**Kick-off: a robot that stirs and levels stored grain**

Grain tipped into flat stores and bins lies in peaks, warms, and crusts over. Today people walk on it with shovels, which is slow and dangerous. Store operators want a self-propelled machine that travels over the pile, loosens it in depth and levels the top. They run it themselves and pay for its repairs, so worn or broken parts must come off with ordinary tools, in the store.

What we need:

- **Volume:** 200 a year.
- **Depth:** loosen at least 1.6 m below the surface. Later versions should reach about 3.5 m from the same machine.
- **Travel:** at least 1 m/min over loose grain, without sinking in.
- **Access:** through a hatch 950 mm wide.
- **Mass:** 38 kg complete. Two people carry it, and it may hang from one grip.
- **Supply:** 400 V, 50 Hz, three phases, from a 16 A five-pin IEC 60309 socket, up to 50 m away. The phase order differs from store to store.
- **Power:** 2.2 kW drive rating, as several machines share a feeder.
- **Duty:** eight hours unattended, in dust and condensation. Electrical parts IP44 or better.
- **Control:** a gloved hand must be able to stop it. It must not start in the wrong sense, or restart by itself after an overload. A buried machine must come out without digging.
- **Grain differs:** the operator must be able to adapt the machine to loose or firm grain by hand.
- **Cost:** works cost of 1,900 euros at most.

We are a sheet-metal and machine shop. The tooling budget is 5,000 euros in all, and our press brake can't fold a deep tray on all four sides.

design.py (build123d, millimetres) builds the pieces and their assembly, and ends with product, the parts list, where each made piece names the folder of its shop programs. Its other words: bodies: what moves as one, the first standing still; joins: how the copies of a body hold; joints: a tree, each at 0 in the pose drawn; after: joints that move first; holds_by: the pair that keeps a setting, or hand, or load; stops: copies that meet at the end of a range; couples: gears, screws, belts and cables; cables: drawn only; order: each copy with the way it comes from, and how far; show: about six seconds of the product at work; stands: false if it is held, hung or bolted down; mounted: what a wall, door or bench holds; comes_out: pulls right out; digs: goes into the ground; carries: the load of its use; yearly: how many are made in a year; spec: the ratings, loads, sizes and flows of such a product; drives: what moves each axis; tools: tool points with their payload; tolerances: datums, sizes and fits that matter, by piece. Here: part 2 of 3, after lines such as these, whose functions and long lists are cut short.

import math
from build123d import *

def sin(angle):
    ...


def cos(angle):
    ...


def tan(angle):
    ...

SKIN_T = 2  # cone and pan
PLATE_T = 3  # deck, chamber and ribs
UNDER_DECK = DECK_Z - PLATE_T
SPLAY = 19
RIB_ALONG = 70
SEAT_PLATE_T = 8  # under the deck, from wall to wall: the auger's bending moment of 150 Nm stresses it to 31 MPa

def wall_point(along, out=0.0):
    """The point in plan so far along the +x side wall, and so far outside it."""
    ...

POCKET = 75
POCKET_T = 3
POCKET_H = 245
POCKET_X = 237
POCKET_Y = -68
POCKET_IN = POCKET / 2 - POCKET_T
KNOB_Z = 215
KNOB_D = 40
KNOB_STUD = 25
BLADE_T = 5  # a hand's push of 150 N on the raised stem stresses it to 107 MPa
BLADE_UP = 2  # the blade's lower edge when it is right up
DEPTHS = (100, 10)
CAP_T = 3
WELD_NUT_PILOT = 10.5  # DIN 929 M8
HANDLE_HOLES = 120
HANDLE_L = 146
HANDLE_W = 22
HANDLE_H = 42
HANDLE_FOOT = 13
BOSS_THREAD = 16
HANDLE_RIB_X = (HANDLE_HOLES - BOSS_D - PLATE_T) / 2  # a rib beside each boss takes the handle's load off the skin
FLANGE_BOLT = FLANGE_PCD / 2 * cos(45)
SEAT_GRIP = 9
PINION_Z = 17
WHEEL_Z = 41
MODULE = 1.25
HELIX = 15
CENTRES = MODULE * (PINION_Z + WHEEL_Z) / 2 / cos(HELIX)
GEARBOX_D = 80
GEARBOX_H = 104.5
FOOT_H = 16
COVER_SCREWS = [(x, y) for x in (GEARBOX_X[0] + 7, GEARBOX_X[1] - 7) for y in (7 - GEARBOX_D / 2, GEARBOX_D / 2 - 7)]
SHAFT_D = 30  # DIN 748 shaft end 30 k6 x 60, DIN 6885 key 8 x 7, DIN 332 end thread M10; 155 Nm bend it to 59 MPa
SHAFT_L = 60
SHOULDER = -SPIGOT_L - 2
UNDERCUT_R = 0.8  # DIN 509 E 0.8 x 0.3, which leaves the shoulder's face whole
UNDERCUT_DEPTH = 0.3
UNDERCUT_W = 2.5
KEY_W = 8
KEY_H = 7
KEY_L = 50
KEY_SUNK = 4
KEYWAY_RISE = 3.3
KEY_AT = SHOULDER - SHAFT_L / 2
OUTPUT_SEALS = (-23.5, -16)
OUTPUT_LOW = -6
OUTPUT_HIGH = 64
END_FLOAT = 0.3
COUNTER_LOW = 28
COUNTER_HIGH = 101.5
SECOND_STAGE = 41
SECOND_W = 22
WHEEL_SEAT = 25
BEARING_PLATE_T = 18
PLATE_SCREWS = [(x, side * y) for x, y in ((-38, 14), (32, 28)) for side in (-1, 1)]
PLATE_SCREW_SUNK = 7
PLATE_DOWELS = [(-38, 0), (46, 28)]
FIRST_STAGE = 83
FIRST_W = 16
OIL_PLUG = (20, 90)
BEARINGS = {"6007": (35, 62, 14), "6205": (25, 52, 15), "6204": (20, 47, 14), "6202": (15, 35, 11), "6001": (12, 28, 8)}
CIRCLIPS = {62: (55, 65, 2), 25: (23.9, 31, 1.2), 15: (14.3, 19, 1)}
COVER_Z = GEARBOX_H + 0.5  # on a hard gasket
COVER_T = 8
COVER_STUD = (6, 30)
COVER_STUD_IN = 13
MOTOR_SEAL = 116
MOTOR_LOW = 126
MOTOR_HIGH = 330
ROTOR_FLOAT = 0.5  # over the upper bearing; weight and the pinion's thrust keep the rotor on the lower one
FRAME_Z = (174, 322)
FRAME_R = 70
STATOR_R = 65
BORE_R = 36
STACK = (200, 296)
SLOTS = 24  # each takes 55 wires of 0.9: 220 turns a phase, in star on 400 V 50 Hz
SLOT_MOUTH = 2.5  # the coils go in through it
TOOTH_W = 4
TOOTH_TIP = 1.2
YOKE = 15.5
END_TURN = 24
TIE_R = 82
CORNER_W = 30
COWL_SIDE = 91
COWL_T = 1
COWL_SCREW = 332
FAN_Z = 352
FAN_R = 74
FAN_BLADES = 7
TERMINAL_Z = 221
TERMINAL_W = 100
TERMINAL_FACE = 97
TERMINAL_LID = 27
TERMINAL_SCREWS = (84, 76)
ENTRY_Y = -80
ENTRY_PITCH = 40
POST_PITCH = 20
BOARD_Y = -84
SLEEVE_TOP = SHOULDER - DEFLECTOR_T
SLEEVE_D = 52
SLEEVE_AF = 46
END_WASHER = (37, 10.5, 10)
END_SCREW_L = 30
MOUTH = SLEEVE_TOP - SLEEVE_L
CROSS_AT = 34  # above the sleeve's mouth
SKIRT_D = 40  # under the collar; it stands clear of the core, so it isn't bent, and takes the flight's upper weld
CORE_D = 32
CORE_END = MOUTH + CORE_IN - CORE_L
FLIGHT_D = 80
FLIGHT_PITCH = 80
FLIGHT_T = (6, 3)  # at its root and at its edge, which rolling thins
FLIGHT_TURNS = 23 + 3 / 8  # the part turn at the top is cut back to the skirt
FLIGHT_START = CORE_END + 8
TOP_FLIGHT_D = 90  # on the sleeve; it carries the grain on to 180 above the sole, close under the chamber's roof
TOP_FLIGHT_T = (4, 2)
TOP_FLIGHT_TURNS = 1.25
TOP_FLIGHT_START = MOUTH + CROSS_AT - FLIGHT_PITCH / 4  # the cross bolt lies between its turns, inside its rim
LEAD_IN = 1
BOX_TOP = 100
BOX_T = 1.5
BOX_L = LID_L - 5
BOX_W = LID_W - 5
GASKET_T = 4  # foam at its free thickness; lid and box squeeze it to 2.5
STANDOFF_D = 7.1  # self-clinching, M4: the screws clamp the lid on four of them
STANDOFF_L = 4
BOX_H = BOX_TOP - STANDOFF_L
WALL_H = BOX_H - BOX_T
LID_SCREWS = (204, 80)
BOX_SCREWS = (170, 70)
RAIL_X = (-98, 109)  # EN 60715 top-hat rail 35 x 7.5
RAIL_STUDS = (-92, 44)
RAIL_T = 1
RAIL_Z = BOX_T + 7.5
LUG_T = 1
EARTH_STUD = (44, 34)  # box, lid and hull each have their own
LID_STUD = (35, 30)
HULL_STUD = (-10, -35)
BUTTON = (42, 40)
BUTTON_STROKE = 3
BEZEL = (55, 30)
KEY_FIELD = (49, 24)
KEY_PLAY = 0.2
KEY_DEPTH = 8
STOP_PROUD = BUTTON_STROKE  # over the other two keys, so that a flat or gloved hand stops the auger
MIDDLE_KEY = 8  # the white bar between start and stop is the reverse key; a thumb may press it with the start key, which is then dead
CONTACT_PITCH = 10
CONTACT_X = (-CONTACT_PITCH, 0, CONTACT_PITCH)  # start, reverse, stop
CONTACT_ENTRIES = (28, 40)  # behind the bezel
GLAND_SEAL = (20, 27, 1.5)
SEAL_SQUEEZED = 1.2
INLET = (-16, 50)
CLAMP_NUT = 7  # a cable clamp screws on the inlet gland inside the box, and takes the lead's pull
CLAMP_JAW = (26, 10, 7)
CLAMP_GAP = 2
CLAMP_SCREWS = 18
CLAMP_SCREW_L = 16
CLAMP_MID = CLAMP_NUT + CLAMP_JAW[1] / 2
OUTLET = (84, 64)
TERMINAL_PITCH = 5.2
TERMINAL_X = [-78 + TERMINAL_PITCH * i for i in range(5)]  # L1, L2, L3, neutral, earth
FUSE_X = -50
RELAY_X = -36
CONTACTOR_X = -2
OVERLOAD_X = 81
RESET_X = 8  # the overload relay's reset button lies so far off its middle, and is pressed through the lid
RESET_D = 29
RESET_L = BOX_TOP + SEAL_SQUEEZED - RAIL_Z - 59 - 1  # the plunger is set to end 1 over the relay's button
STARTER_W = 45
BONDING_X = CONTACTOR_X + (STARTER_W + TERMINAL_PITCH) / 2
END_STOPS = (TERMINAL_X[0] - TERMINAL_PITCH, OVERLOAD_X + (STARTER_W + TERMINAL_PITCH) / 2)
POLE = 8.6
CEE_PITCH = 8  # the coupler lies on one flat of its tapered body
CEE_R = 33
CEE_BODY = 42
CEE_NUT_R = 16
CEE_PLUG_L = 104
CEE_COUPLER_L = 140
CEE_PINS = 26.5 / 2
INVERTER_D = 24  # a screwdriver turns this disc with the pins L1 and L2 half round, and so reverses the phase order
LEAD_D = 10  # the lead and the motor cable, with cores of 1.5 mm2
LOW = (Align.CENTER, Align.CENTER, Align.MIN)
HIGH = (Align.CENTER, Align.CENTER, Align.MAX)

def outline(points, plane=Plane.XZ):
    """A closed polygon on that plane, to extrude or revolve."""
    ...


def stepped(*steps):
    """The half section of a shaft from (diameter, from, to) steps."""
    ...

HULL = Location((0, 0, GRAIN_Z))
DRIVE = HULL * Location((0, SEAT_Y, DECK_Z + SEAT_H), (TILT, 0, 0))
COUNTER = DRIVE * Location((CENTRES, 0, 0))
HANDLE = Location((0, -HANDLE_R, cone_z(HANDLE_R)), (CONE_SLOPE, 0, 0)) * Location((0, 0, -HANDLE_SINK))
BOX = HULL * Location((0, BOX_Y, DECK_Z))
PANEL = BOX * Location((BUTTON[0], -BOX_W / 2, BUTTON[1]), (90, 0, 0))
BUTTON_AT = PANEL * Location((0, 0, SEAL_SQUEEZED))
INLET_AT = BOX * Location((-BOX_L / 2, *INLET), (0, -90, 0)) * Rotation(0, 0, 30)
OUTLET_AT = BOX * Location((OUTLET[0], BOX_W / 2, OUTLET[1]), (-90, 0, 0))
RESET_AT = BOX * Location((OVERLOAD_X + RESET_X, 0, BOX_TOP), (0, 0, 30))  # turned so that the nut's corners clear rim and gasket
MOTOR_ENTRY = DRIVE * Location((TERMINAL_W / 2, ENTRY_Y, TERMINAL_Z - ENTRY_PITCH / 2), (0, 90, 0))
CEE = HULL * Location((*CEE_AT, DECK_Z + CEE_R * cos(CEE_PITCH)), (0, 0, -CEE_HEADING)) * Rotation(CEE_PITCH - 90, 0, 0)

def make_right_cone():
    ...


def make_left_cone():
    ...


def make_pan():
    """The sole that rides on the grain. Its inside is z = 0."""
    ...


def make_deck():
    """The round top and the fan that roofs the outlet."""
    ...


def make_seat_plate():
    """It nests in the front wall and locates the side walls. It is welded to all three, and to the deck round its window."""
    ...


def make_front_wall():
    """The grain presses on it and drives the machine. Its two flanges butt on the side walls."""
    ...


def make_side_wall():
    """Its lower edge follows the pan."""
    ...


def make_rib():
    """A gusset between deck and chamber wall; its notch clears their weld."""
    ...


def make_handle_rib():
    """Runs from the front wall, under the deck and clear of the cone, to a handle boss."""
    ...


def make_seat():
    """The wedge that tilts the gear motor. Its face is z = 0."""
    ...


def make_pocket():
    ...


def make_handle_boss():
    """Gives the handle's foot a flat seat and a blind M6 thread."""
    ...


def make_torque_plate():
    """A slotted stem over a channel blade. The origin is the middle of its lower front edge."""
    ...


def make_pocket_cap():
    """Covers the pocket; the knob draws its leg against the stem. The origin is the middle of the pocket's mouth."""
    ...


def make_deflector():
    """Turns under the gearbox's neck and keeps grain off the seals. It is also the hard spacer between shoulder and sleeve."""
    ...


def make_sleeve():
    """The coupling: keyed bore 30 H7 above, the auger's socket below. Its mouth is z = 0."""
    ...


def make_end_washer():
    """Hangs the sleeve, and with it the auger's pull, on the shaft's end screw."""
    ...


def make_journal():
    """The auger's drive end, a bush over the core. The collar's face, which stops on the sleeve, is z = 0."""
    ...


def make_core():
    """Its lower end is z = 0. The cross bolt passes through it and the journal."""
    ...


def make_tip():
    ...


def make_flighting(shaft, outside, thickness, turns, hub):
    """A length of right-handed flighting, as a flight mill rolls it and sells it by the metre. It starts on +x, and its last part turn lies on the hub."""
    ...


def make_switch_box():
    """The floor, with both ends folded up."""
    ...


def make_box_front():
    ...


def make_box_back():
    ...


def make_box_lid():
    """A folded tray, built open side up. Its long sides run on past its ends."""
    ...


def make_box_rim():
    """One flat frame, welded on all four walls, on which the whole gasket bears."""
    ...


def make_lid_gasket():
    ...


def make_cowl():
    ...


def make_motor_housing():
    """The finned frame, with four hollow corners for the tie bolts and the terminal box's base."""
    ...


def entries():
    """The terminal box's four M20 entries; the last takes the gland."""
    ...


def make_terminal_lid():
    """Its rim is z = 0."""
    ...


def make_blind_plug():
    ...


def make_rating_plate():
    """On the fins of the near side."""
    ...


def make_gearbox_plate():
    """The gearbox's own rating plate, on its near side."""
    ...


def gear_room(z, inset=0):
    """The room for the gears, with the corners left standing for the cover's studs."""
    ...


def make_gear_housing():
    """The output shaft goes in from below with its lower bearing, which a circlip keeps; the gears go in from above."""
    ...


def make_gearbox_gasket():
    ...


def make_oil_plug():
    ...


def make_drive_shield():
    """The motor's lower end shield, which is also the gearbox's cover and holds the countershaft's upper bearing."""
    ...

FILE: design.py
# ---------------------------------------------------------------- bought: the gear motor, inside


def make_fan_shield():
    low, shoulder = FRAME_Z[1], MOTOR_HIGH + BEARINGS["6204"][2] + ROTOR_FLOAT
    with BuildPart() as shield:
        outside = [(STATOR_R, low - 2), (STATOR_R, low), (FRAME_R, low), (FRAME_R, low + 8), (30, MOTOR_HIGH + 14), (28, MOTOR_HIGH + 19), (10.3, MOTOR_HIGH + 19)]
        inside = [(10.3, MOTOR_HIGH + 16), (20, MOTOR_HIGH + 16), (20, shoulder), (23.5, shoulder), (23.5, MOTOR_HIGH - 2), (29, MOTOR_HIGH - 2), (29, MOTOR_HIGH + 9), (STATOR_R - 3, low + 5), (STATOR_R - 3, low - 2)]
        revolve(outline(outside + inside), Axis.Z)
        with Locations((0, 0, low)):
            with PolarLocations(TIE_R - 2, 4, 45):
                Box(28, CORNER_W - 2, 8, align=LOW)
            with PolarLocations(COWL_SIDE - COWL_T - 0.2, 4):
                Box(22, 10, 15, align=(Align.MAX, Align.CENTER, Align.MIN))
            with PolarLocations(TIE_R, 4, 45):
                Hole(6.6 / 2, 10)
        with Locations((0, 0, COWL_SCREW)), PolarLocations(COWL_SIDE, 4):
            Cylinder(4 / 2, 24, rotation=(0, 90, 0), mode=Mode.SUBTRACT)
    return shield.part


def stator_slots(z):
    """They widen outward, between teeth with parallel sides."""
    side = [(r, r * tan(180 / SLOTS) - TOOTH_W / 2 / cos(180 / SLOTS)) for r in (BORE_R + TOOTH_TIP, STATOR_R - YOKE)]
    with BuildSketch(Plane.XY.offset(z)) as slots, PolarLocations(0, SLOTS):
        Polygon(*[(x, -y) for x, y in side], *side[::-1], align=None)
    return slots.sketch


def make_stator():
    with BuildPart() as stator:
        with BuildSketch(Plane.XY.offset(STACK[0])):
            Circle(STATOR_R)
            Circle(BORE_R, mode=Mode.SUBTRACT)
            with PolarLocations(BORE_R + TOOTH_TIP, SLOTS):
                Rectangle(4 * TOOTH_TIP, SLOT_MOUTH, mode=Mode.SUBTRACT)
        extrude(amount=STACK[1] - STACK[0])
        extrude(stator_slots(STACK[0]), amount=STACK[1] - STACK[0], mode=Mode.SUBTRACT)
    return stator.part


def make_winding():
    with BuildPart() as winding:
        with BuildSketch(Plane.XZ), Locations((BORE_R + 12.5, STACK[0] - END_TURN / 2 - 1), (BORE_R + 12.5, STACK[1] + END_TURN / 2 + 1)):
            RectangleRounded(23, END_TURN - 2, 6)
        revolve(axis=Axis.Z)
        extrude(stator_slots(STACK[0] - END_TURN / 2), amount=STACK[1] - STACK[0] + END_TURN)
    return winding.part


def make_rotor():
    """The laminated stack with its cast cage rings."""
    (low, top), r = STACK, BORE_R - 0.35
    with BuildPart() as rotor:
        ring = [(14, 0), (21, 0), (22, 12), (r - 2, 12), (r - 1, 0), (r, 0)]
        revolve(outline([(x, low - z) for x, z in ring] + [(x, top + z) for x, z in ring[::-1]]), Axis.Z)
    return rotor.part


def make_fan():
    with BuildPart() as fan:
        revolve(outline([(9, FAN_Z), (FAN_R - 8, FAN_Z - 6), (FAN_R - 8, FAN_Z - 4), (15, FAN_Z + 3), (14, FAN_Z + 24), (9, FAN_Z + 24)]), Axis.Z)
        blade = extrude(outline([(13, FAN_Z + 1), (FAN_R, FAN_Z - 6), (FAN_R, FAN_Z + 20), (FAN_R - 8, FAN_Z + 28), (34, FAN_Z + 28), (13, FAN_Z + 12)]), amount=1, both=True, mode=Mode.PRIVATE)
        with PolarLocations(0, FAN_BLADES):
            add(blade)
    return fan.part


def helical_gear(teeth, low, width, hand, turned=0):
    """Involute teeth of 20 degrees, one of them on +x at the lower face, or turned from there."""
    pitch = teeth * MODULE / 2 / cos(HELIX)
    pressure = math.atan(tan(20) / cos(HELIX))
    base, root, tip = pitch * math.cos(pressure), pitch - 1.25 * MODULE, pitch + MODULE
    start = max(base, root + 0.1)

    def flank(r, side, tooth):
        roll = math.acos(min(base / r, 1))
        half = math.pi / 2 / teeth - 0.05 / pitch + math.tan(pressure) - pressure - math.tan(roll) + roll
        angle = turned + 360 * tooth / teeth + side * math.degrees(half)
        return Vector(r * cos(angle), r * sin(angle), low)

    edges = []
    for i in range(teeth):
        rise, fall = ([flank(r, side, i) for r in (root, (start + pitch) / 2, pitch, (pitch + tip) / 2, tip)] for side in (-1, 1))
        edges += [Edge.make_spline(rise), Edge.make_line(rise[-1], fall[-1]), Edge.make_spline(fall[::-1]), Edge.make_line(fall[0], flank(root, -1, i + 1))]
    twist = hand * math.degrees(width * tan(HELIX) / pitch)
    return Solid.extrude_linear_with_rotation(Face(Wire(edges)), (0, 0, low), (0, 0, width), twist)


def key_shape(width, length, floor, height, middle):
    """A round-ended key on the +x side of a shaft."""
    with BuildPart() as key:
        with BuildSketch(Plane.YZ.offset(floor)), Locations((0, middle)):
            SlotOverall(length, width, rotation=90)
        extrude(amount=height)
    return key.part


def make_output_key():
    return key_shape(KEY_W, KEY_L, SHAFT_D / 2 - KEY_SUNK, KEY_H, KEY_AT)


def make_second_key():
    return key_shape(KEY_W, SECOND_W - 2, WHEEL_SEAT / 2 - KEY_SUNK, KEY_H, SECOND_STAGE + SECOND_W / 2)


def make_first_key():
    return key_shape(5, FIRST_W - 2, 4.5, 5, FIRST_STAGE + FIRST_W / 2)


def make_motor_shaft():
    """The first pinion is cut on its end."""
    with BuildPart() as shaft:
        lower = ((18, FIRST_STAGE + FIRST_W, MOTOR_SEAL - 8), (25, MOTOR_SEAL - 8, MOTOR_LOW + 15), (28, MOTOR_LOW + 15, MOTOR_HIGH - 10))
        revolve(stepped(*lower, (25, MOTOR_HIGH - 10, MOTOR_HIGH), (20, MOTOR_HIGH, FAN_Z), (18, FAN_Z, FAN_Z + 26)), Axis.Z)
        add(helical_gear(PINION_Z, FIRST_STAGE, FIRST_W, 1))
    return shaft.part


def make_first_wheel():
    with BuildPart() as wheel:
        add(helical_gear(WHEEL_Z, FIRST_STAGE, FIRST_W, -1))
        Cylinder(15 / 2, GEARBOX_H, align=LOW, mode=Mode.SUBTRACT)
        Box(9.8, 5, GEARBOX_H, align=(Align.MIN, Align.CENTER, Align.MIN), mode=Mode.SUBTRACT)
    return wheel.part


def make_countershaft():
    """The second pinion is cut on it. The first wheel sits between a shoulder and a circlip."""
    collar, wheel, (groove, _, clip) = COUNTER_LOW + BEARINGS["6202"][2], FIRST_STAGE + FIRST_W, CIRCLIPS[15]
    with BuildPart() as shaft:
        revolve(stepped((15, COUNTER_LOW, collar), (18.5, collar, SECOND_STAGE)), Axis.Z)
        add(helical_gear(PINION_Z, SECOND_STAGE, SECOND_W, -1, 180))
        seat = ((17, SECOND_STAGE + SECOND_W, FIRST_STAGE), (15, FIRST_STAGE, wheel), (groove, wheel, wheel + clip), (15, wheel + clip, COUNTER_HIGH))
        revolve(stepped(*seat, (12, COUNTER_HIGH, COUNTER_HIGH + BEARINGS["6001"][2])), Axis.Z)
        add(make_first_key(), mode=Mode.SUBTRACT)
    return shaft.part


def make_second_wheel():
    with BuildPart() as wheel:
        add(helical_gear(WHEEL_Z, SECOND_STAGE, SECOND_W, 1, 180))
        with Locations((0, 0, SECOND_STAGE + SECOND_W)):
            Cylinder(16, OUTPUT_HIGH - SECOND_STAGE - SECOND_W, align=LOW)
        Cylinder(WHEEL_SEAT / 2, GEARBOX_H, align=LOW, mode=Mode.SUBTRACT)
        Box(WHEEL_SEAT / 2 + KEYWAY_RISE, KEY_W, GEARBOX_H, align=(Align.MIN, Align.CENTER, Align.MIN), mode=Mode.SUBTRACT)
    return wheel.part


def make_output_shaft():
    """The second wheel and the upper bearing sit between a shoulder and a circlip."""
    (neck, _, width), (groove, _, clip) = BEARINGS["6007"], CIRCLIPS[25]
    end, collar, top = SHOULDER - SHAFT_L, OUTPUT_LOW + width, OUTPUT_HIGH + BEARINGS["6205"][2]
    root, runout = SHAFT_D / 2 - UNDERCUT_DEPTH, SHOULDER - UNDERCUT_W
    with BuildPart() as shaft:
        lower = ((SHAFT_D, end, runout), (2 * root, runout, SHOULDER), (neck, SHOULDER, collar), (neck + 7, collar, collar + 4), (SHAFT_D, collar + 4, SECOND_STAGE))
        revolve(stepped(*lower, (WHEEL_SEAT, SECOND_STAGE, top), (groove, top, top + clip), (WHEEL_SEAT, top + clip, top + 3)), Axis.Z)
        chamfer(shaft.edges().group_by(Axis.Z)[0], LEAD_IN)
        fillet(shaft.edges().filter_by(GeomType.CIRCLE).filter_by_position(Axis.Z, SHOULDER - 0.1, SHOULDER + 0.1).sort_by(SortBy.RADIUS)[0], UNDERCUT_R)
        with Locations((0, 0, runout)):
            Cone(SHAFT_D / 2, root, UNDERCUT_DEPTH / tan(15), align=LOW)
        add([make_output_key(), make_second_key()], mode=Mode.SUBTRACT)
        with Locations((0, 0, end)):
            Cylinder(10 / 2, 22, align=LOW, mode=Mode.SUBTRACT)
    return shaft.part


def make_bearing_plate():
    """Carries the output shaft's upper bearing. It is dowelled and screwed down on the housing's ledges."""
    (_, seat, width), top = BEARINGS["6205"], OUTPUT_HIGH + BEARING_PLATE_T
    lip = OUTPUT_HIGH + width + END_FLOAT
    with BuildPart() as plate:
        extrude(gear_room(OUTPUT_HIGH, 0.3), amount=BEARING_PLATE_T)
        revolve(stepped((seat, OUTPUT_HIGH, lip), (seat - 8, lip, top)), Axis.Z, mode=Mode.SUBTRACT)
        with Locations((0, 0, top)):
            with Locations((CENTRES, 0)):
                Hole(18 / 2)
            with Locations((CENTRES + 20, 0)):
                Hole(14 / 2)  # oil way
            with Locations(*PLATE_SCREWS):
                CounterBoreHole(6.6 / 2, 11 / 2, PLATE_SCREW_SUNK)
            with Locations(*PLATE_DOWELS):
                Hole(5 / 2)
    return plate.part


def ring(bore, outside, width):
    with BuildPart() as part:
        with BuildSketch():
            Circle(outside / 2)
            Circle(bore / 2, mode=Mode.SUBTRACT)
        extrude(amount=width)
    return part.part


def make_inner_ring(size):
    bore, outside, width = BEARINGS[size]
    r = bore / 2 + 0.15 * (outside - bore)
    with BuildPart() as inner:
        revolve(outline([(bore / 2, 0), (r, 0), (r, width), (bore / 2, width)]), Axis.Z)
        with Locations((0, 0, width / 2)):
            Torus((bore + outside) / 4, 0.15 * (outside - bore) + 0.04, mode=Mode.SUBTRACT)
    return inner.part


def make_outer_ring(size):
    bore, outside, width = BEARINGS[size]
    r = outside / 2 - 0.15 * (outside - bore)
    with BuildPart() as outer:
        with BuildSketch(Plane.XZ):
            Polygon((r, 0), (outside / 2, 0), (outside / 2, width), (r, width), align=None)
            with Locations(((bore + outside) / 4, width / 2)):
                Circle(0.15 * (outside - bore))
        revolve(axis=Axis.Z)
    return outer.part


def make_lip_seal(shaft, outside):
    """DIN 3760, 7 wide. Its lip is smaller than the shaft that it presses on."""
    r, rim = shaft / 2, outside / 2
    with BuildPart() as seal:
        revolve(outline([(r + 1, 0), (rim, 0), (rim, 7), (rim - 2, 7), (rim - 2, 2), (r + 3, 2), (r + 3, 6), (r + 1, 6), (r - 0.6, 5), (r + 1, 3)]), Axis.Z)
    return seal.part


def make_terminal_board():
    """Six posts, the upper three bridged in star. Its underside is z = 0."""
    with BuildPart() as board:
        Box(3 * POST_PITCH, 2 * POST_PITCH, 8, align=LOW)
        with Locations((0, 0, 8)), GridLocations(POST_PITCH, POST_PITCH, 3, 2):
            Cylinder(4, 4, align=LOW)
            Cylinder(2, 14, align=LOW)
        with Locations((0, POST_PITCH / 2, 12)):
            Box(2 * POST_PITCH + 8, 8, 1, align=LOW)
    return board.part


# ---------------------------------------------------------------- bought: switchgear


def rail_device(width, length, shoulder, crown, height, entries):
    """A housing that snaps on the rail, whose top is z = 0, with push-in entries on its shoulders."""
    side = [(17.6, 0), (17.6, -1.05), (17, -1.05), (17.6, -3), (length / 2, -3), (length / 2, shoulder), (crown / 2, shoulder), (crown / 2, height)]
    with BuildPart() as device:
        extrude(outline(side + [(-y, z) for y, z in side[::-1]], Plane.YZ), amount=width / 2, both=True)
        with Locations(*[(x, y, shoulder) for x, y in entries]):
            Cylinder(1.7, 3, align=HIGH, mode=Mode.SUBTRACT)
    return device.part


def make_terminal():
    return rail_device(TERMINAL_PITCH, 49, 26, 14, 28, [(0, -16), (0, 16)])


def make_end_stop():
    return rail_device(TERMINAL_PITCH, 55, 20, 20, 28, [(0, -20), (0, 20)])


def make_fuse_terminal():
    return rail_device(8.2, 62, 36, 36, 56, [(0, -25), (0, 25)])


def make_phase_relay():
    return rail_device(17.5, 81, 42, 45, 58, [(x, y) for x in (-5, 0, 5) for y in (-33, 33)])


def make_contactor():
    with BuildPart() as contactor:
        add(rail_device(STARTER_W, 58, 42, 26, 55, [(i * POLE, y) for i in range(-2, 3) for y in (-24, -18, 18, 24)]))
        with Locations((0, 0, 55)):
            Box(12, 8, 2, align=LOW)
    return contactor.part


def make_overload():
    with BuildPart() as overload:
        add(rail_device(STARTER_W, 58, 39, 26, 56, [(i * POLE, y) for i in range(-2, 3) for y in (-20, 20)]))
        with Locations((-10, 0, 56)):
            Cylinder(6, 2, align=LOW)
        with Locations((RESET_X, 0, 56), (16, 0, 56)):
            Cylinder(3, 3, align=LOW)
    return overload.part


def make_rail():
    with BuildPart() as rail:
        side = [(13.5, 0), (13.5, 6.5), (17.5, 6.5), (17.5, 7.5), (12.5, 7.5), (12.5, RAIL_T)]
        extrude(outline(side + [(-y, z) for y, z in side[::-1]], Plane.YZ.offset(RAIL_X[0])), amount=RAIL_X[1] - RAIL_X[0])
        with Locations(*[(x, 0) for x in RAIL_STUDS]):
            Hole(5.3 / 2)
    return rail.part


def make_contact_block():
    """Two make contacts and one break contact on a carrier that snaps on the button's barrel. The bezel's back is z = 0."""
    with BuildPart() as block:
        with Locations((0, 0, -9)):
            Box(3 * CONTACT_PITCH, 40, 38, align=HIGH)
        revolve(stepped((20.2, -19.1, -17), (19, -17, -15), (20.2, -15, -12.5), (22.2, -12.5, -9)), Axis.Z, mode=Mode.SUBTRACT)
        with Locations((0, 0, -47)), GridLocations(CONTACT_PITCH, 0, 2, 1):
            Box(1, 40, 48, mode=Mode.SUBTRACT)
        with Locations(*[Location((x, 20, -depth), (-90, 0, 0)) for x in CONTACT_X for depth in CONTACT_ENTRIES]):
            Hole(1.7, 3)
    return block.part


def make_ring_lug():
    with BuildPart() as lug:
        Cylinder(5, LUG_T, align=LOW)
        with Locations((8, 0, 0)):
            Box(14, 5, LUG_T, align=LOW)
        with Locations((12, 0, 0)):
            Box(8, 5, 4, align=LOW)
        Hole(5.3 / 2)
    return lug.part


# ---------------------------------------------------------------- bought: fittings


def make_button_head():
    with BuildPart() as head:
        with BuildSketch():
            SlotOverall(*BEZEL, rotation=90)
        extrude(amount=11)
        fillet(head.edges().group_by(Axis.Z)[-1], 1.5)
        with BuildSketch(Plane.XY.offset(11)):
            SlotOverall(*KEY_FIELD, rotation=90)
        extrude(amount=-9, mode=Mode.SUBTRACT)
        revolve(stepped((20, -19, -17.1), (18.8, -17.1, -14.9), (20, -14.9, -12), (22, -12, 0)), Axis.Z)
    return head.part


def make_button_seal():
    with BuildPart() as seal:
        with BuildSketch():
            SlotOverall(*BEZEL, rotation=90)
            Circle(22 / 2, mode=Mode.SUBTRACT)
        extrude(amount=GLAND_SEAL[2])
    return seal.part


def make_button_key(proud=0):
    """The start key above; the stop key below is turned round, and stands proud."""
    with BuildPart() as key:
        with BuildSketch(Plane.XY.offset(2 + BUTTON_STROKE)):
            SlotOverall(KEY_FIELD[0] - KEY_PLAY, KEY_FIELD[1] - KEY_PLAY, rotation=90)
            with Locations((0, MIDDLE_KEY / 2 + KEY_PLAY)):
                Rectangle(30, 30, align=(Align.CENTER, Align.MIN), mode=Mode.INTERSECT)
        extrude(amount=KEY_DEPTH + proud)
        fillet(key.edges().group_by(Axis.Z)[-1], 1)
    return key.part


def make_reverse_key():
    with BuildPart() as key:
        with BuildSketch(Plane.XY.offset(2 + BUTTON_STROKE)):
            Rectangle(KEY_FIELD[1] - KEY_PLAY, MIDDLE_KEY)
        extrude(amount=KEY_DEPTH)
        fillet(key.edges().group_by(Axis.Z)[-1], 1)
    return key.part


def make_reset_button():
    """Its plunger reaches down to the overload relay. The bezel's back is z = 0."""
    with BuildPart() as button:
        revolve(stepped((6, -RESET_L, -12), (22, -12, 0), (RESET_D, 0, 4), (22, 4, 8)), Axis.Z)
        fillet(button.edges().group_by(Axis.Z)[-1], 1)
    return button.part


def make_gland():
    with BuildPart() as gland:
        revolve(stepped((20, -9, 0), (GLAND_SEAL[1], 0, 1.5), (19, 1.5, 9)), Axis.Z)
        with BuildSketch():
            RegularPolygon(12, 6, major_radius=False)
        extrude(amount=5)
        with BuildSketch(Plane.XY.offset(8)):
            RegularPolygon(12, 6, major_radius=False)
        extrude(amount=10)
        revolve(outline([(0, 18), (11.8, 18), (11, 23), (8, 27), (0, 27)]), Axis.Z)
        Hole(LEAD_D / 2)
    return gland.part


def clamp_jaw(side, hole):
    """The upper or lower jaw of the cable clamp, about a cable along z."""
    width, length, height = CLAMP_JAW
    with BuildPart() as jaw:
        with Locations((0, side * (CLAMP_GAP + height) / 2, CLAMP_MID + max(side, 0) / 4)):
            Box(width, height, length - max(side, 0) / 2)
        with Locations((0, 0, CLAMP_MID)):
            Hole(LEAD_D / 2)
            with GridLocations(CLAMP_SCREWS, 0, 2, 1):
                Cylinder(hole / 2, width, rotation=(90, 0, 0), mode=Mode.SUBTRACT)
    return jaw.part


def make_clamp_body():
    """A lock nut that carries the lower jaw. The face that bears is z = 0."""
    with BuildPart() as body:
        add([make_nut(20, 26, CLAMP_NUT), clamp_jaw(-1, 3)])
    return body.part


def make_knob():
    """DIN 6335 cross knob. The face that bears is z = 0."""
    with BuildPart() as knob:
        with BuildSketch(Plane.XY.offset(12)) as star:
            Circle(KNOB_D / 2)
            with PolarLocations(KNOB_D / 2 + 2, 4, 45):
                Circle(11, mode=Mode.SUBTRACT)
            fillet(star.vertices(), 2.5)
        extrude(amount=13)
        fillet(knob.edges().group_by(Axis.Z)[-1], 2)
        revolve(stepped((8, -KNOB_STUD, 0), (17, 0, 12)), Axis.Z)
    return knob.part


def make_handle():
    end, top = HANDLE_L / 2, HANDLE_H
    with BuildPart() as handle:
        with BuildSketch(Plane.XZ) as bow:
            with BuildLine():
                Polyline((-end + 18, top - 6), (-end, 8), (-end, 0), (-end + 25, 0), (-end + 32, top - 17))
                ThreePointArc((-end + 32, top - 17), (0, top - 14), (end - 32, top - 17))
                Polyline((end - 32, top - 17), (end - 25, 0), (end, 0), (end, 8), (end - 18, top - 6))
                ThreePointArc((end - 18, top - 6), (0, top), (-end + 18, top - 6))
            make_face()
            fillet(bow.vertices().group_by(Axis.Y)[-1], 26)
            fillet(bow.vertices().filter_by(lambda v: abs(abs(v.X) - end + 32) < 0.1), 12)
            fillet(bow.vertices().filter_by(lambda v: abs(v.Y - 8) < 0.1), 16)
        extrude(amount=HANDLE_W / 2, both=True)
        fillet(handle.edges().filter_by(lambda e: abs(e.center().Y) > HANDLE_W / 2 - 0.1 and e.center().Z > 0.1), 5)
        with Locations((0, 0, top)), GridLocations(HANDLE_HOLES, 0, 2, 1):
            CounterBoreHole(6.6 / 2, 11 / 2, top - HANDLE_FOOT)
    return handle.part


def cee_poles():
    """IEC 60309: earth, opposite the lid, then L1, L2, L3 and neutral, anticlockwise as seen on the pins."""
    return [(-CEE_PINS * sin(72 * i), CEE_PINS * cos(72 * i)) for i in range(5)]


INVERTER_AT = tuple((a + b) / 2 for a, b in zip(*cee_poles()[1:3]))


def cee_grip(start, length, radius, way):
    """A hollow grip that tapers to its cable nut."""
    outside = [(radius, 0), (radius - 2.5, 0.33 * length), (CEE_NUT_R + 2, length - 22), (CEE_NUT_R, length - 22), (CEE_NUT_R, length)]
    inside = [(LEAD_D / 2, length), (LEAD_D / 2, length - 26), (CEE_NUT_R - 1, length - 26), (radius - 5, 0.33 * length), (radius - 3, 0)]
    with BuildPart() as grip:
        revolve(outline([(r, way * (start + z)) for r, z in outside + inside]), Axis.Z)
        with Locations((0, 0, way * (start + length - 11))), PolarLocations(CEE_NUT_R + 1, 10):
            Cylinder(2, 16, mode=Mode.SUBTRACT)
    return grip.part


def make_plug_grip():
    return cee_grip(6, CEE_PLUG_L - 6, 28.5, -1)


def make_coupler_grip():
    return cee_grip(CEE_BODY, CEE_COUPLER_L - CEE_BODY, 32, 1)


def make_plug_front():
    """The pin carrier with its shroud of 56."""
    with BuildPart() as front:
        revolve(outline([(0, -6), (31, -6), (31, 0), (28, 0), (28, 36), (25.5, 36), (25.5, 0), (0, 0)]), Axis.Z)
        for i, pole in enumerate(cee_poles()):
            with Locations(pole):
                Hole(2.5 if i else 3.5)
        with Locations(INVERTER_AT):
            Hole(INVERTER_D / 2)
    return front.part


def make_phase_inverter():
    with BuildPart() as disc:
        with Locations(INVERTER_AT):
            Cylinder(INVERTER_D / 2, 6, align=HIGH)
            Box(6, 1.2, 4, mode=Mode.SUBTRACT)
        with Locations(*cee_poles()[1:3]):
            Hole(2.5)
    return disc.part


def make_pin(d):
    with BuildPart() as pin:
        revolve(stepped((8, -20, -6), (d, -6, 34)), Axis.Z)
        fillet(pin.edges().group_by(Axis.Z)[-1], 2)
    return pin.part


def make_coupler_front():
    """The socket, with its hinged lid raised over the plug."""
    with BuildPart() as front:
        for z in (0, CEE_BODY):
            with BuildSketch(Plane.XY.offset(z)):
                RegularPolygon(CEE_R + z * tan(CEE_PITCH), 12, major_radius=False, rotation=15)
        loft(ruled=True)
        revolve(outline([(0, 0), (28, 0), (28, 37), (25, 37), (25, 1), (0, 1)]), Axis.Z, mode=Mode.SUBTRACT)
        for i, pole in enumerate(cee_poles()):
            with Locations(pole):
                Cylinder(2.5 if i else 3.5, 35, align=LOW, mode=Mode.SUBTRACT)
        with Locations((0, -CEE_R - 3, 12)):
            Box(28, 11, 20)
        with Locations((0, -CEE_R - 5, 8)):
            Cylinder(5, 36, rotation=(0, 90, 0))
        with Locations(Location((0, -CEE_R - 1, 4), (2, 0, 0)) * Location((0, 0, -31), (90, 0, 0))):
            Cylinder(34, 6, align=LOW)
            Cone(33, 27, 10, align=LOW)
    return front.part


# ---------------------------------------------------------------- bought: fasteners

HEX = {5: (8, 4.7), 6: (10, 5.2), 8: (13, 6.8), 10: (16, 8.4)}
CLINCH = (6.4, 8.7)
KNOB_WASHER = (8.4, 16, 1.6)
LID_WASHER = (4.3, 9, 0.8)
FLOOR_RING = (5.2, 9, 1)
TOOTHED = (5.3, 10, 0.6)
WEDGE = {8: (8.7, 13.5, 2.5), 10: (10.7, 16.6, 2.5)}
SOCKET_HEAD = {6: (10, 5), 8: (13, 6), 10: (16, 8)}
PAN_HEAD = {3: (5.6, 2.4), 4: (8, 3.1), 5: (9.5, 3.7)}


def make_socket_screw(d, length):
    head, key = SOCKET_HEAD[d]
    with BuildPart() as screw:
        revolve(stepped((d, -length, 0), (head, 0, d)), Axis.Z)
        chamfer(screw.edges().group_by(Axis.Z)[0] + screw.edges().group_by(Axis.Z)[-1], 0.6)
        with BuildSketch(Plane.XY.offset(d)):
            RegularPolygon(key / 2, 6, major_radius=False)
        extrude(amount=-0.55 * d, mode=Mode.SUBTRACT)
    return screw.part


def make_pan_screw(d, length):
    head, height = PAN_HEAD[d]
    with BuildPart() as screw:
        revolve(stepped((d, -length, 0), (head, 0, height)), Axis.Z)
        fillet(screw.edges().group_by(Axis.Z)[-1], 0.55 * height)
        chamfer(screw.edges().group_by(Axis.Z)[0], 0.5)
        with Locations((0, 0, height)), PolarLocations(0, 2, 0, 180):
            Box(d, 1, height, mode=Mode.SUBTRACT)
    return screw.part


def make_nut(d, flats, height, collar=0):
    with BuildPart() as nut:
        with BuildSketch():
            RegularPolygon(flats / 2, 6, major_radius=False)
        extrude(amount=height)
        if collar:
            with Locations((0, 0, height)):
                Cone(0.47 * flats, 0.4 * flats, collar, align=LOW)
        Hole(d / 2)
    return nut.part


def make_weld_nut():
    with BuildPart() as nut:
        add(make_nut(8, 14, 6.5))
        Cylinder(WELD_NUT_PILOT / 2, 0.8, align=HIGH)
        Hole(8 / 2)
    return nut.part


def make_clinch_nut():
    shank, body = CLINCH
    with BuildPart() as nut:
        revolve(stepped((shank, -0.9, 0), (body, 0, 2)), Axis.Z)
        Hole(5 / 2)
    return nut.part


def make_stud(d, length):
    with BuildPart() as stud:
        Cylinder(d / 2, length, align=LOW)
        chamfer(stud.edges().group_by(Axis.Z)[-1], 0.6)
    return stud.part


def grid(size, z):
    return [Location((x * size[0] / 2, y * size[1] / 2, z)) for x in (-1, 1) for y in (-1, 1)]


def up(z):
    return Location((0, 0, z))


FLIP = Rotation(180, 0, 0)
POCKETS = [HULL * Location((side * POCKET_X, POCKET_Y, 0)) for side in (-1, 1)]
CLAMPS = [place * Location((0, -POCKET / 2, KNOB_Z), (90, 0, 0)) for place in POCKETS]
FEET = [HULL * HANDLE * Location((side * HANDLE_HOLES / 2, 0, 0)) for side in (-1, 1)]
CROSS = DRIVE * Location((0, 0, MOUTH + CROSS_AT), (-90, 0, 0))
TOP_FLIGHT = DRIVE * Location((0, 0, TOP_FLIGHT_START), (0, 0, 90))
FLIGHT = TOP_FLIGHT * Location((0, 0, FLIGHT_START - TOP_FLIGHT_START), (0, 0, 360 * (FLIGHT_START - TOP_FLIGHT_START) / FLIGHT_PITCH))  # both lie on one helix
TERMINAL_BOX = DRIVE * Location((0, -TERMINAL_FACE, TERMINAL_Z), (90, 0, 0))
BOARD = DRIVE * Location((0, BOARD_Y, TERMINAL_Z + 6), (90, 0, 0))
EARTH = BOX * Location((*EARTH_STUD, 0))
LID_EARTH = BOX * Location((*LID_STUD, BOX_TOP)) * FLIP * Rotation(0, 0, 180)
CABLE_CLAMP = BOX * Location((BOX_T - BOX_L / 2, *INLET), (0, 90, 0)) * Rotation(0, 0, 90)
HULL_EARTH = BOX * Location((*HULL_STUD, 0))
SEAT_SCREWS = [DRIVE * place * FLIP for place in grid((2 * FLANGE_BOLT, 2 * FLANGE_BOLT), -SEAT_GRIP)]
END_SCREW = DRIVE * up(SLEEVE_TOP - SHAFT_L - END_WASHER[2]) * FLIP
LUG_SEATS = [EARTH * up(BOX_T + LUG_T), LID_EARTH * up(BOX_T), HULL_EARTH * up(BOX_T + FLOOR_RING[2])]
LOCK_NUTS = [*[BOX * Location((x, 0, BOX_T + RAIL_T)) for x in RAIL_STUDS], *[place * up(LUG_T) for place in LUG_SEATS]]


def on_wall(side, along, out, z):
    x, y = wall_point(along, out)
    return HULL * Location((side * x, y, z))


def on_rail(x):
    return BOX * Location((x, 0, RAIL_Z))


if __name__ == "__main__":
    rib, pocket, boss, plate, cap, knob = make_rib(), make_pocket(), make_handle_boss(), make_torque_plate(), make_pocket_cap(), make_knob()
    gland, terminal, blind_plug, weld_nut, lug = make_gland(), make_terminal(), make_blind_plug(), make_weld_nut(), make_ring_lug()
    side_wall, output_seal, pin, rail_stud = make_side_wall(), make_lip_seal(35, 62), make_pin(5), make_stud(5, 8)
    toothed, knob_washer, nut_5, nut_6 = ring(*TOOTHED), ring(*KNOB_WASHER), make_nut(5, *HEX[5]), make_nut(6, *HEX[6])
    wedge_8, floor_ring, lid_washer = ring(*WEDGE[8]), ring(*FLOOR_RING), ring(*LID_WASHER)
    handle_rib, end_stop, earth_stud = make_handle_rib(), make_end_stop(), make_stud(5, 10)
    cover_stud, dowel, outer_6205, inner_6205 = make_stud(*COVER_STUD), make_stud(5, 18), make_outer_ring("6205"), make_inner_ring("6205")
    standoff, clinch_nut, gland_seal, button_nut = ring(4, STANDOFF_D, STANDOFF_L), make_clinch_nut(), ring(*GLAND_SEAL), make_nut(22, 27, 6)
    seat_screw, screw_6, tie_bolt, clamp_screw = make_socket_screw(8, 25), make_socket_screw(6, 25), make_socket_screw(6, 165), make_pan_screw(3, CLAMP_SCREW_L)
    box_screw, lid_screw, cowl_screw, terminal_screw = make_pan_screw(5, 10), make_pan_screw(4, 8), make_pan_screw(4, 8), make_pan_screw(4, 30)
    assembly = Compound(children=[
        HULL * up(UNDER_DECK) * make_deck(),  # Deck-1
        HULL * make_front_wall(),  # Front wall-1
        *[on_wall(side, 0, -PLATE_T / 2, 0) * Rotation(0, 0, 90 - side * SPLAY) * side_wall for side in (-1, 1)],  # Side wall
        HULL * up(UNDER_DECK - SEAT_PLATE_T) * make_seat_plate(),  # Seat plate-1
        *[HULL * Location((side * HANDLE_RIB_X, 0, UNDER_DECK), (0, 0, -90)) * handle_rib for side in (-1, 1)],  # Handle rib
        *[on_wall(side, RIB_ALONG, 0, UNDER_DECK) * Rotation(0, 0, 90 - side * (90 + SPLAY)) * rib for side in (-1, 1)],  # Rib
        DRIVE * make_seat(),  # Motor seat-1
        HULL * make_right_cone(),  # Right cone-1
        HULL * make_left_cone(),  # Left cone-1
        HULL * up(SKIN_T) * make_pan(),  # Pan-1
        *[place * pocket for place in POCKETS],  # Pocket
        *[place * boss for place in FEET],  # Handle boss
        *[BOX * place * FLIP * clinch_nut for place in grid(BOX_SCREWS, -PLATE_T)],  # Deck nut
        HULL_EARTH * up(-PLATE_T) * make_stud(5, 14),  # Hull earth stud-1
        HULL * HANDLE * make_handle(),  # Handle-1
        *[place * up(HANDLE_FOOT) * screw_6 for place in FEET],  # Handle screw

        *[place * Location((0, -POCKET_IN, BLADE_UP - depth)) * plate for place, depth in zip(POCKETS, DEPTHS)],  # Torque plate
        *[place * up(POCKET_H) * cap for place in POCKETS],  # Pocket cap
        *[place * up(-POCKET_T - BLADE_T - CAP_T) * FLIP * weld_nut for place in CLAMPS],  # Weld nut
        *[place * knob_washer for place in CLAMPS],  # Knob washer
        *[place * up(KNOB_WASHER[2]) * Rotation(0, 0, 20) * knob for place in CLAMPS],  # Knob

        DRIVE * make_gear_housing(),  # Gear housing-1
        DRIVE * make_bearing_plate(),  # Bearing plate-1
        *[DRIVE * Location((x, y, OUTPUT_HIGH + BEARING_PLATE_T - PLATE_SCREW_SUNK)) * screw_6 for x, y in PLATE_SCREWS],  # Bearing plate screw
        *[DRIVE * Location((x, y, OUTPUT_HIGH - 8)) * dowel for x, y in PLATE_DOWELS],  # Bearing plate dowel
        DRIVE * make_gearbox_gasket(),  # Gearbox gasket-1
        DRIVE * make_gearbox_plate(),  # Gearbox plate-1

        DRIVE * Location((OIL_PLUG[0], -GEARBOX_D / 2, OIL_PLUG[1]), (90, 0, 0)) * make_oil_plug(),  # Oil plug-1
        *[DRIVE * up(z) * output_seal for z in OUTPUT_SEALS],  # Output seal
        DRIVE * make_output_shaft(),  # Output shaft-1
        DRIVE * make_output_key(),  # Output key-1
        DRIVE * make_second_wheel(),  # Second wheel-1
        DRIVE * make_second_key(),  # Second wheel key-1
        DRIVE * up(OUTPUT_LOW - CIRCLIPS[62][2]) * ring(*CIRCLIPS[62]),  # Neck circlip-1
        DRIVE * up(OUTPUT_LOW) * make_outer_ring("6007"),  # Bearing 6007 outer-1
        DRIVE * up(OUTPUT_LOW) * make_inner_ring("6007"),  # Bearing 6007 inner-1
        DRIVE * up(OUTPUT_HIGH) * outer_6205,  # Bearing 6205 outer-2
        DRIVE * up(OUTPUT_HIGH) * inner_6205,  # Bearing 6205 inner-2
        DRIVE * up(OUTPUT_HIGH + BEARINGS["6205"][2]) * ring(*CIRCLIPS[25]),  # Output circlip-1
        COUNTER * make_countershaft(),  # Countershaft-1
        COUNTER * make_first_wheel(),  # First wheel-1
        COUNTER * make_first_key(),  # First wheel key-1
        COUNTER * up(FIRST_STAGE + FIRST_W) * ring(*CIRCLIPS[15]),  # First wheel circlip-1
        COUNTER * up(COUNTER_LOW) * make_outer_ring("6202"),  # Bearing 6202 outer-1
        COUNTER * up(COUNTER_LOW) * make_inner_ring("6202"),  # Bearing 6202 inner-1
        COUNTER * up(COUNTER_HIGH) * make_outer_ring("6001"),  # Bearing 6001 outer-1
        COUNTER * up(COUNTER_HIGH) * make_inner_ring("6001"),  # Bearing 6001 inner-1
        DRIVE * make_drive_shield(),  # Drive shield-1
        *[DRIVE * Location((x, y, GEARBOX_H - COVER_STUD_IN)) * cover_stud for x, y in COVER_SCREWS],  # Gearbox stud
        *[DRIVE * Location((x, y, COVER_Z + COVER_T)) * nut_6 for x, y in COVER_SCREWS],  # Gearbox nut
        DRIVE * up(MOTOR_SEAL + 7) * FLIP * make_lip_seal(25, 40),  # Motor seal-1
        DRIVE * up(MOTOR_LOW) * outer_6205,  # Bearing 6205 outer-1
        DRIVE * up(MOTOR_LOW) * inner_6205,  # Bearing 6205 inner-1
        DRIVE * up(MOTOR_HIGH) * make_outer_ring("6204"),  # Bearing 6204 outer-1
        DRIVE * up(MOTOR_HIGH) * make_inner_ring("6204"),  # Bearing 6204 inner-1
        DRIVE * make_motor_housing(),  # Motor housing-1
        DRIVE * make_stator(),  # Stator-1
        DRIVE * make_winding(),  # Winding-1
        DRIVE * make_motor_shaft(),  # Motor shaft-1
        DRIVE * make_rotor(),  # Rotor-1
        DRIVE * make_fan_shield(),  # Fan shield-1
        *[DRIVE * Rotation(0, 0, 45 + 90 * i) * Location((TIE_R, 0, FRAME_Z[1] + 8)) * tie_bolt for i in range(4)],  # Tie bolt
        DRIVE * make_fan(),  # Fan-1
        DRIVE * make_cowl(),  # Fan cowl-1
        *[DRIVE * Rotation(0, 0, 90 * i) * Location((COWL_SIDE, 0, COWL_SCREW), (0, 90, 0)) * cowl_screw for i in range(4)],  # Cowl screw
        DRIVE * make_rating_plate(),  # Rating plate-1
        BOARD * make_terminal_board(),  # Terminal board-1
        TERMINAL_BOX * make_terminal_lid(),  # Terminal lid-1
        *[TERMINAL_BOX * place * terminal_screw for place in grid(TERMINAL_SCREWS, TERMINAL_LID - 9)],  # Terminal lid screw
        *[DRIVE * place * blind_plug for place in entries()[:3]],  # Blind plug
        *[place * wedge_8 for place in SEAT_SCREWS],  # Seat lock washer
        *[place * up(WEDGE[8][2]) * seat_screw for place in SEAT_SCREWS],  # Seat screw

        DRIVE * up(SLEEVE_TOP) * make_deflector(),  # Deflector-1
        DRIVE * up(MOUTH) * make_sleeve(),  # Coupling sleeve-1
        TOP_FLIGHT * make_flighting(SLEEVE_D, TOP_FLIGHT_D, TOP_FLIGHT_T, TOP_FLIGHT_TURNS, SLEEVE_D),  # Coupling flight-1
        DRIVE * up(SLEEVE_TOP - SHAFT_L) * make_end_washer(),  # End washer-1
        END_SCREW * ring(*WEDGE[10]),  # End lock washer-1
        END_SCREW * up(WEDGE[10][2]) * make_socket_screw(10, END_SCREW_L),  # End screw-1
        DRIVE * up(MOUTH) * make_journal(),  # Auger journal-1
        DRIVE * up(CORE_END) * make_core(),  # Auger core-1
        DRIVE * up(CORE_END) * make_tip(),  # Auger tip-1
        FLIGHT * make_flighting(CORE_D, FLIGHT_D, FLIGHT_T, FLIGHT_TURNS, SKIRT_D),  # Auger flight-1
        CROSS * up(SLEEVE_AF / 2) * make_socket_screw(10, 60),  # Cross bolt-1
        CROSS * up(-SLEEVE_AF / 2) * FLIP * make_nut(10, *HEX[10], 3),  # Cross nut-1

        BOX * make_switch_box(),  # Switch box-1
        BOX * Location((0, BOX_T - BOX_W / 2, 0), (90, 0, 0)) * make_box_front(),  # Box front-1
        BOX * Location((0, BOX_W / 2, 0), (90, 0, 0)) * make_box_back(),  # Box back-1
        BOX * up(WALL_H) * make_box_rim(),  # Box rim-1
        *[BOX * place * standoff for place in grid(LID_SCREWS, WALL_H)],  # Lid standoff
        *[BOX * Location((x, 0, 0)) * rail_stud for x in RAIL_STUDS],  # Rail stud
        *[place * earth_stud for place in (EARTH, LID_EARTH)],  # Earth stud
        *[place * floor_ring for place in (*[BOX * at for at in grid(BOX_SCREWS, BOX_T)], HULL_EARTH * up(BOX_T))],  # Floor ring
        *[BOX * place * box_screw for place in grid(BOX_SCREWS, BOX_T + FLOOR_RING[2])],  # Box screw
        BOX * up(BOX_T) * make_rail(),  # Rail-1
        EARTH * up(BOX_T) * Rotation(0, 0, 180) * lug,  # Earth lug-1
        *[place * lug for place in LUG_SEATS],  # Earth lug
        *[place * toothed for place in LOCK_NUTS],  # Lock washer
        *[place * up(TOOTHED[2]) * nut_5 for place in LOCK_NUTS],  # Nut
        *[on_rail(x) * end_stop for x in END_STOPS],  # End stop
        *[on_rail(x) * terminal for x in (TERMINAL_X[-1], BONDING_X)],  # Earth terminal
        *[on_rail(x) * terminal for x in TERMINAL_X[:-1]],  # Terminal
        on_rail(FUSE_X) * make_fuse_terminal(),  # Control fuse-1
        on_rail(RELAY_X) * make_phase_relay(),  # Phase relay-1
        on_rail(CONTACTOR_X) * make_contactor(),  # Contactor-1
        on_rail(OVERLOAD_X) * make_overload(),  # Overload relay-1
        PANEL * make_button_seal(),  # Button seal-1
        BUTTON_AT * make_button_head(),  # Button head-1
        BUTTON_AT * make_button_key(),  # Start key-1
        BUTTON_AT * Rotation(0, 0, 180) * make_button_key(STOP_PROUD),  # Stop key-1
        BUTTON_AT * make_reverse_key(),  # Reverse key-1
        *[place * up(-BOX_T) * FLIP * button_nut for place in (PANEL, RESET_AT)],  # Button nut
        RESET_AT * ring(22, RESET_D, GLAND_SEAL[2]),  # Reset seal-1
        RESET_AT * up(SEAL_SQUEEZED) * make_reset_button(),  # Reset button-1
        BUTTON_AT * make_contact_block(),  # Contact block-1
        *[place * gland_seal for place in (INLET_AT, OUTLET_AT, MOTOR_ENTRY)],  # Gland seal
        *[place * up(SEAL_SQUEEZED) * gland for place in (INLET_AT, OUTLET_AT, MOTOR_ENTRY)],  # Gland
        OUTLET_AT * up(-BOX_T) * FLIP * make_nut(20, 26, 6),  # Gland nut-1
        CABLE_CLAMP * make_clamp_body(),  # Cable clamp-1
        CABLE_CLAMP * clamp_jaw(1, 3.4),  # Cable clamp saddle-1
        *[CABLE_CLAMP * Location((side * CLAMP_SCREWS / 2, CLAMP_GAP / 2 + CLAMP_JAW[2], CLAMP_MID), (-90, 0, 0)) * clamp_screw for side in (-1, 1)],  # Cable clamp screw
        BOX * up((BOX_H + BOX_TOP - BOX_T - GASKET_T) / 2) * make_lid_gasket(),  # Lid gasket-1
        BOX * up(BOX_TOP) * FLIP * make_box_lid(),  # Box lid-1
        *[BOX * place * lid_washer for place in grid(LID_SCREWS, BOX_TOP)],  # Lid washer
        *[BOX * place * lid_screw for place in grid(LID_SCREWS, BOX_TOP + LID_WASHER[2])],  # Lid screw

        CEE * make_plug_grip(),  # Plug grip-1
        CEE * make_plug_front(),  # Plug front-1
        CEE * make_phase_inverter(),  # Phase inverter-1
        CEE * Location(cee_poles()[0]) * make_pin(7),  # Earth pin-1
        *[CEE * Location(pole) * pin for pole in cee_poles()[1:]],  # Plug pin
        CEE * make_coupler_front(),  # Coupler front-1
        CEE * make_coupler_grip(),  # Coupler grip-1
    ])


# ---------------------------------------------------------------- the product


def point(frame, *at):
    return [round(v, 3) for v in (frame * Location(at)).position]


def way(frame, *along):
    return [round(v, 6) for v in (Rotation(*frame.orientation) * Location(Vector(along).normalized())).position]


def copies(name, count):
    return [f"{name}-{i + 1}" for i in range(count)]


def made(name, material, finish, **more):
    return {name: {"folder": name.lower().replace(" ", "_"), "material": material, "finish": finish, **more}}


def bought(name, material, finish, grams, **more):
    return {"bought": name, "material": material, "finish": finish, "grams": grams, **more}


def thread(male, d, pitch, start, end, at=(0, 0)):
    return {"male": male, "d": d, "pitch": pitch, "from": [*at, start], "to": [*at, end]}


def put(names, frame=None, along=(0, 0, 1), travel=60):
    return {"put": [names] if isinstance(names, str) else names, "from": way(frame or Location(), *along), "travel": travel}


def stops_on(frame, *stops):
    return [["frame", point(frame, *at), way(frame, *along)] for at, along in stops]


def cable(d, colour, *through):
    return {"d": d, "finish": colour, "through": [stop for part in through for stop in part]}


def arch(colour, a, b, height, d=2.8):
    """A wire in the switch box, up from one entry and down into another."""
    run = Vector(b[0] - a[0], b[1] - a[1], 0)
    r, u = min(12, run.length / 2 - 0.1, height - max(a[2], b[2]) - 0.5), run.normalized()
    top = [((a[0] + r * u.X, a[1] + r * u.Y, height), u), ((b[0] - r * u.X, b[1] - r * u.Y, height), u)]
    return cable(d, colour, stops_on(BOX, (a, UP), ((a[0], a[1], height - r), UP), *top, ((b[0], b[1], height - r), DOWN), (b, DOWN)))


def entry(x, y, shoulder):
    return (x, y, RAIL_Z + shoulder - 1)


UP, DOWN = (0, 0, 1), (0, 0, -1)
AXIS = way(DRIVE, 0, 0, -1)  # clockwise from above lifts the grain
SHEET, BARE, GREY, BLACK, CAST = "aluminium 5052-H32", "aluminium", "#cdd1cf paint", "#1c1c1c paint", "#a4a7ab paint"
GEAR_MOTOR = "helical gearbox motor 2.2 kW 400 V 4.6 A, 2850 rpm, 5.82:1, IP55, reinforced output bearings"
BUTTON_UNIT = "triple push button 22 mm, IP65"
CLAMP_UNIT = "strain-relief cable clamp with inside thread M20 x 1.5 and two screws, for 8 to 12"
PLUG, COUPLER = "CEE plug 16 A 400 V 5-pin IP44 with phase inverter", "CEE coupler 16 A 400 V 5-pin IP44"
STEEL, ALLOY = "case-hardening steel 16MnCr5", "aluminium A380"
MOTOR_PARTS = {  # count, material, finish, grams
    "Gear housing": (1, ALLOY, CAST, 1400), "Bearing plate": (1, ALLOY, "aluminium", 230), "Gearbox gasket": (1, "card", "#2f5d4a paint", 2),
    "Bearing plate screw": (4, STEEL, "blackened steel", 8), "Bearing plate dowel": (2, STEEL, "steel", 3), "Neck circlip": (1, "spring steel", "blackened steel", 11),
    "Output circlip": (1, "spring steel", "blackened steel", 2), "First wheel circlip": (1, "spring steel", "blackened steel", 1),
    "Oil plug": (1, STEEL, "zinc steel", 9), "Output seal": (2, "rubber NBR", "black rubber", 20), "Motor seal": (1, "rubber FKM", "brown rubber", 8),
    "Output shaft": (1, "steel C45", "steel", 920), "Output key": (1, "steel C45", "steel", 21), "Second wheel": (1, STEEL, "steel", 290),
    "Second wheel key": (1, "steel C45", "steel", 8), "Countershaft": (1, STEEL, "steel", 150), "First wheel": (1, STEEL, "steel", 250),
    "First wheel key": (1, "steel C45", "steel", 2), "Drive shield": (1, ALLOY, "#c2c4c8 paint", 975),
    "Gearbox stud": (4, STEEL, "zinc steel", 6), "Gearbox nut": (4, STEEL, "zinc steel", 2.5),
    "Motor housing": (1, ALLOY, "#8d9094 paint", 2100), "Stator": (1, "electrical steel M400-50A", "blackened steel", 5100), "Winding": (1, "copper", "copper", 1900),
    "Motor shaft": (1, STEEL, "steel", 1200), "Rotor": (1, "electrical steel M400-50A", "steel", 2300), "Fan shield": (1, ALLOY, CAST, 390),
    "Tie bolt": (4, STEEL, "zinc steel", 39), "Fan": (1, "PP", "black plastic", 60), "Fan cowl": (1, "galvanised steel DX51D", "#aebcc2 paint", 460),
    "Cowl screw": (4, STEEL, "zinc steel", 2), "Rating plate": (1, SHEET, "#c8383a paint", 11), "Terminal board": (1, "bakelite", "brown plastic", 50),
    "Gearbox plate": (1, SHEET, BARE, 3), "Terminal lid": (1, ALLOY, CAST, 170), "Terminal lid screw": (4, STEEL, "zinc steel", 4), "Blind plug": (3, "PA6", "#e2e4e4 plastic", 5),
    **{f"Bearing {size} {part}": (count, "bearing steel 100Cr6", "steel", round(grams * share))
       for size, count, grams in (("6007", 1, 155), ("6205", 2, 130), ("6204", 1, 106), ("6202", 1, 45), ("6001", 1, 22)) for part, share in (("outer", 0.68), ("inner", 0.32))},
}
MOTOR_THREADS = {
    "Gear housing": [thread(False, 8, 1.25, 0, FOOT_H + 4, (x * FLANGE_BOLT, y * FLANGE_BOLT)) for x in (-1, 1) for y in (-1, 1)],
    "Output shaft": [thread(False, 10, 1.5, SHOULDER - SHAFT_L, SHOULDER - SHAFT_L + 22)],
    "Motor housing": [{"male": False, "d": 20, "pitch": 1.5, "from": point(entries()[3], 0, 0, 0), "to": point(entries()[3], 0, 0, -5)}],
}
JAW_THREADS = [{"male": False, "d": 3, "pitch": 0.5, "from": [x, -CLAMP_GAP / 2, CLAMP_MID], "to": [x, -CLAMP_GAP / 2 - CLAMP_JAW[2], CLAMP_MID]}
               for x in (-CLAMP_SCREWS / 2, CLAMP_SCREWS / 2)]
AUGER = ["Auger core-1", "Auger journal-1", "Auger tip-1", "Auger flight-1"]
ON_RAIL = ["End stop-2", "End stop-1", *copies("Earth terminal", 2), *copies("Terminal", 4), "Control fuse-1", "Phase relay-1", "Contactor-1", "Overload relay-1"]
CLAMP_PARTS = ["Cable clamp-1", "Cable clamp saddle-1", *copies("Cable clamp screw", 2)]
PLUG_PARTS = ["Plug grip-1", "Plug front-1", "Phase inverter-1", "Earth pin-1", *copies("Plug pin", 4)]
CONES, WALLS = ["Right cone-1", "Left cone-1"], ["Front wall-1", *copies("Side wall", 2)]

EARTH_WIRE, NEUTRAL, PHASES, CONTROL = "#9ab520 plastic", "blue plastic", ("brown plastic", "black plastic", "grey plastic"), "red plastic"
CORES = (*PHASES, NEUTRAL)
TERMINALS = [(entry(x, -16, 26), entry(x, 16, 26)) for x in TERMINAL_X]
LINE = [(entry(CONTACTOR_X + i * POLE, 24, 42), entry(CONTACTOR_X + i * POLE, 18, 42)) for i in range(-2, 3)]  # 1, 3, 5, 13, A1
LOAD = [(entry(CONTACTOR_X + i * POLE, -24, 42), entry(CONTACTOR_X + i * POLE, -18, 42)) for i in range(-2, 3)]  # 2, 4, 6, 14, A2
OVERLOAD = [(entry(OVERLOAD_X + i * POLE, -20, 39), entry(OVERLOAD_X + i * POLE, 20, 39)) for i in range(-2, 3)]  # 95 and 96, three poles, 97 and 98
RELAY = [(entry(RELAY_X + x, -33, 42), entry(RELAY_X + x, 33, 42)) for x in (-5, 0, 5)]  # in front 11, 12 and 14; behind, L3 L2 L1
BONDING = (entry(BONDING_X, -16, 26), entry(BONDING_X, 16, 26))
FUSE = (entry(FUSE_X, -25, 36), entry(FUSE_X, 25, 36))
START, REVERSE, STOP = ([(BUTTON[0] + x, depth - BOX_W / 2 - SEAL_SQUEEZED, BUTTON[1] + 19) for depth in CONTACT_ENTRIES] for x in CONTACT_X)
SHEATH = BOX_T + CLAMP_NUT + CLAMP_JAW[1] + 2  # the lead's sheath reaches so far into the box
INLET_END, OUTLET_END = (SHEATH - BOX_L / 2, *INLET), (OUTLET[0], BOX_W / 2 - 10, OUTLET[1])
MOTOR_END = (TERMINAL_W / 2 - 10, ENTRY_Y, TERMINAL_Z - ENTRY_PITCH / 2)
POSTS = [(x, BOARD_Y - 14, TERMINAL_Z + 6 - POST_PITCH / 2) for x in (-POST_PITCH, 0, POST_PITCH)]  # U1, V1, W1
MOTOR_POSTS = POSTS[::-1]  # L1 on W1, L2 on V1, L3 on U1

product = {
    "name": "Grain stirring and levelling robot",
    "yearly": 200,
    "pieces": {
        **made("Deck", SHEET, BARE), **made("Front wall", SHEET, BARE), **made("Side wall", SHEET, BARE), **made("Rib", SHEET, BARE),
        **made("Seat plate", SHEET, BARE), **made("Handle rib", SHEET, BARE),
        **made("Right cone", SHEET, BARE), **made("Left cone", SHEET, BARE), **made("Pan", SHEET, BARE),
        **made("Motor seat", "aluminium 6061-T6", BARE),
        **made("Pocket", "aluminium 6063-T6", BARE),
        **made("Handle boss", "aluminium 6061-T6", BARE, threads=[thread(False, 6, 1, 0, -BOSS_THREAD)]),
        **made("Torque plate", SHEET, "aluminium"),
        **made("Pocket cap", "mild steel S235", "zinc steel"),
        **made("Deflector", "stainless spring steel 301", "stainless steel"),
        **made("Coupling sleeve", "structural steel S355", BLACK),
        **made("End washer", "alloy steel 42CrMo4", "zinc steel"),
        **made("Auger journal", "structural steel S355", BLACK), **made("Auger core", "structural steel S355", BLACK),
        **made("Auger tip", "structural steel S355", BLACK),
        **made("Switch box", SHEET, GREY), **made("Box front", SHEET, GREY), **made("Box back", SHEET, GREY), **made("Box lid", SHEET, GREY),
        **made("Box rim", SHEET, GREY), **made("Lid gasket", "foam", "black foam"),
        "Auger flight": bought("cold-rolled helicoid flighting, right hand, 80 x 32, pitch 80, 6 thick at the root, by the metre", "structural steel S355", BLACK, 3300),
        "Coupling flight": bought("cold-rolled helicoid flighting, right hand, 90 x 52, pitch 80, by the metre", "structural steel S355", BLACK, 120),
        **{name: bought(GEAR_MOTOR, *part[1:], threads=MOTOR_THREADS.get(name, [])) for name, part in MOTOR_PARTS.items()},
        "Handle": bought("bow handle, polyamide, 120 between M6 holes", "PA6-GF30", "black plastic", 60),
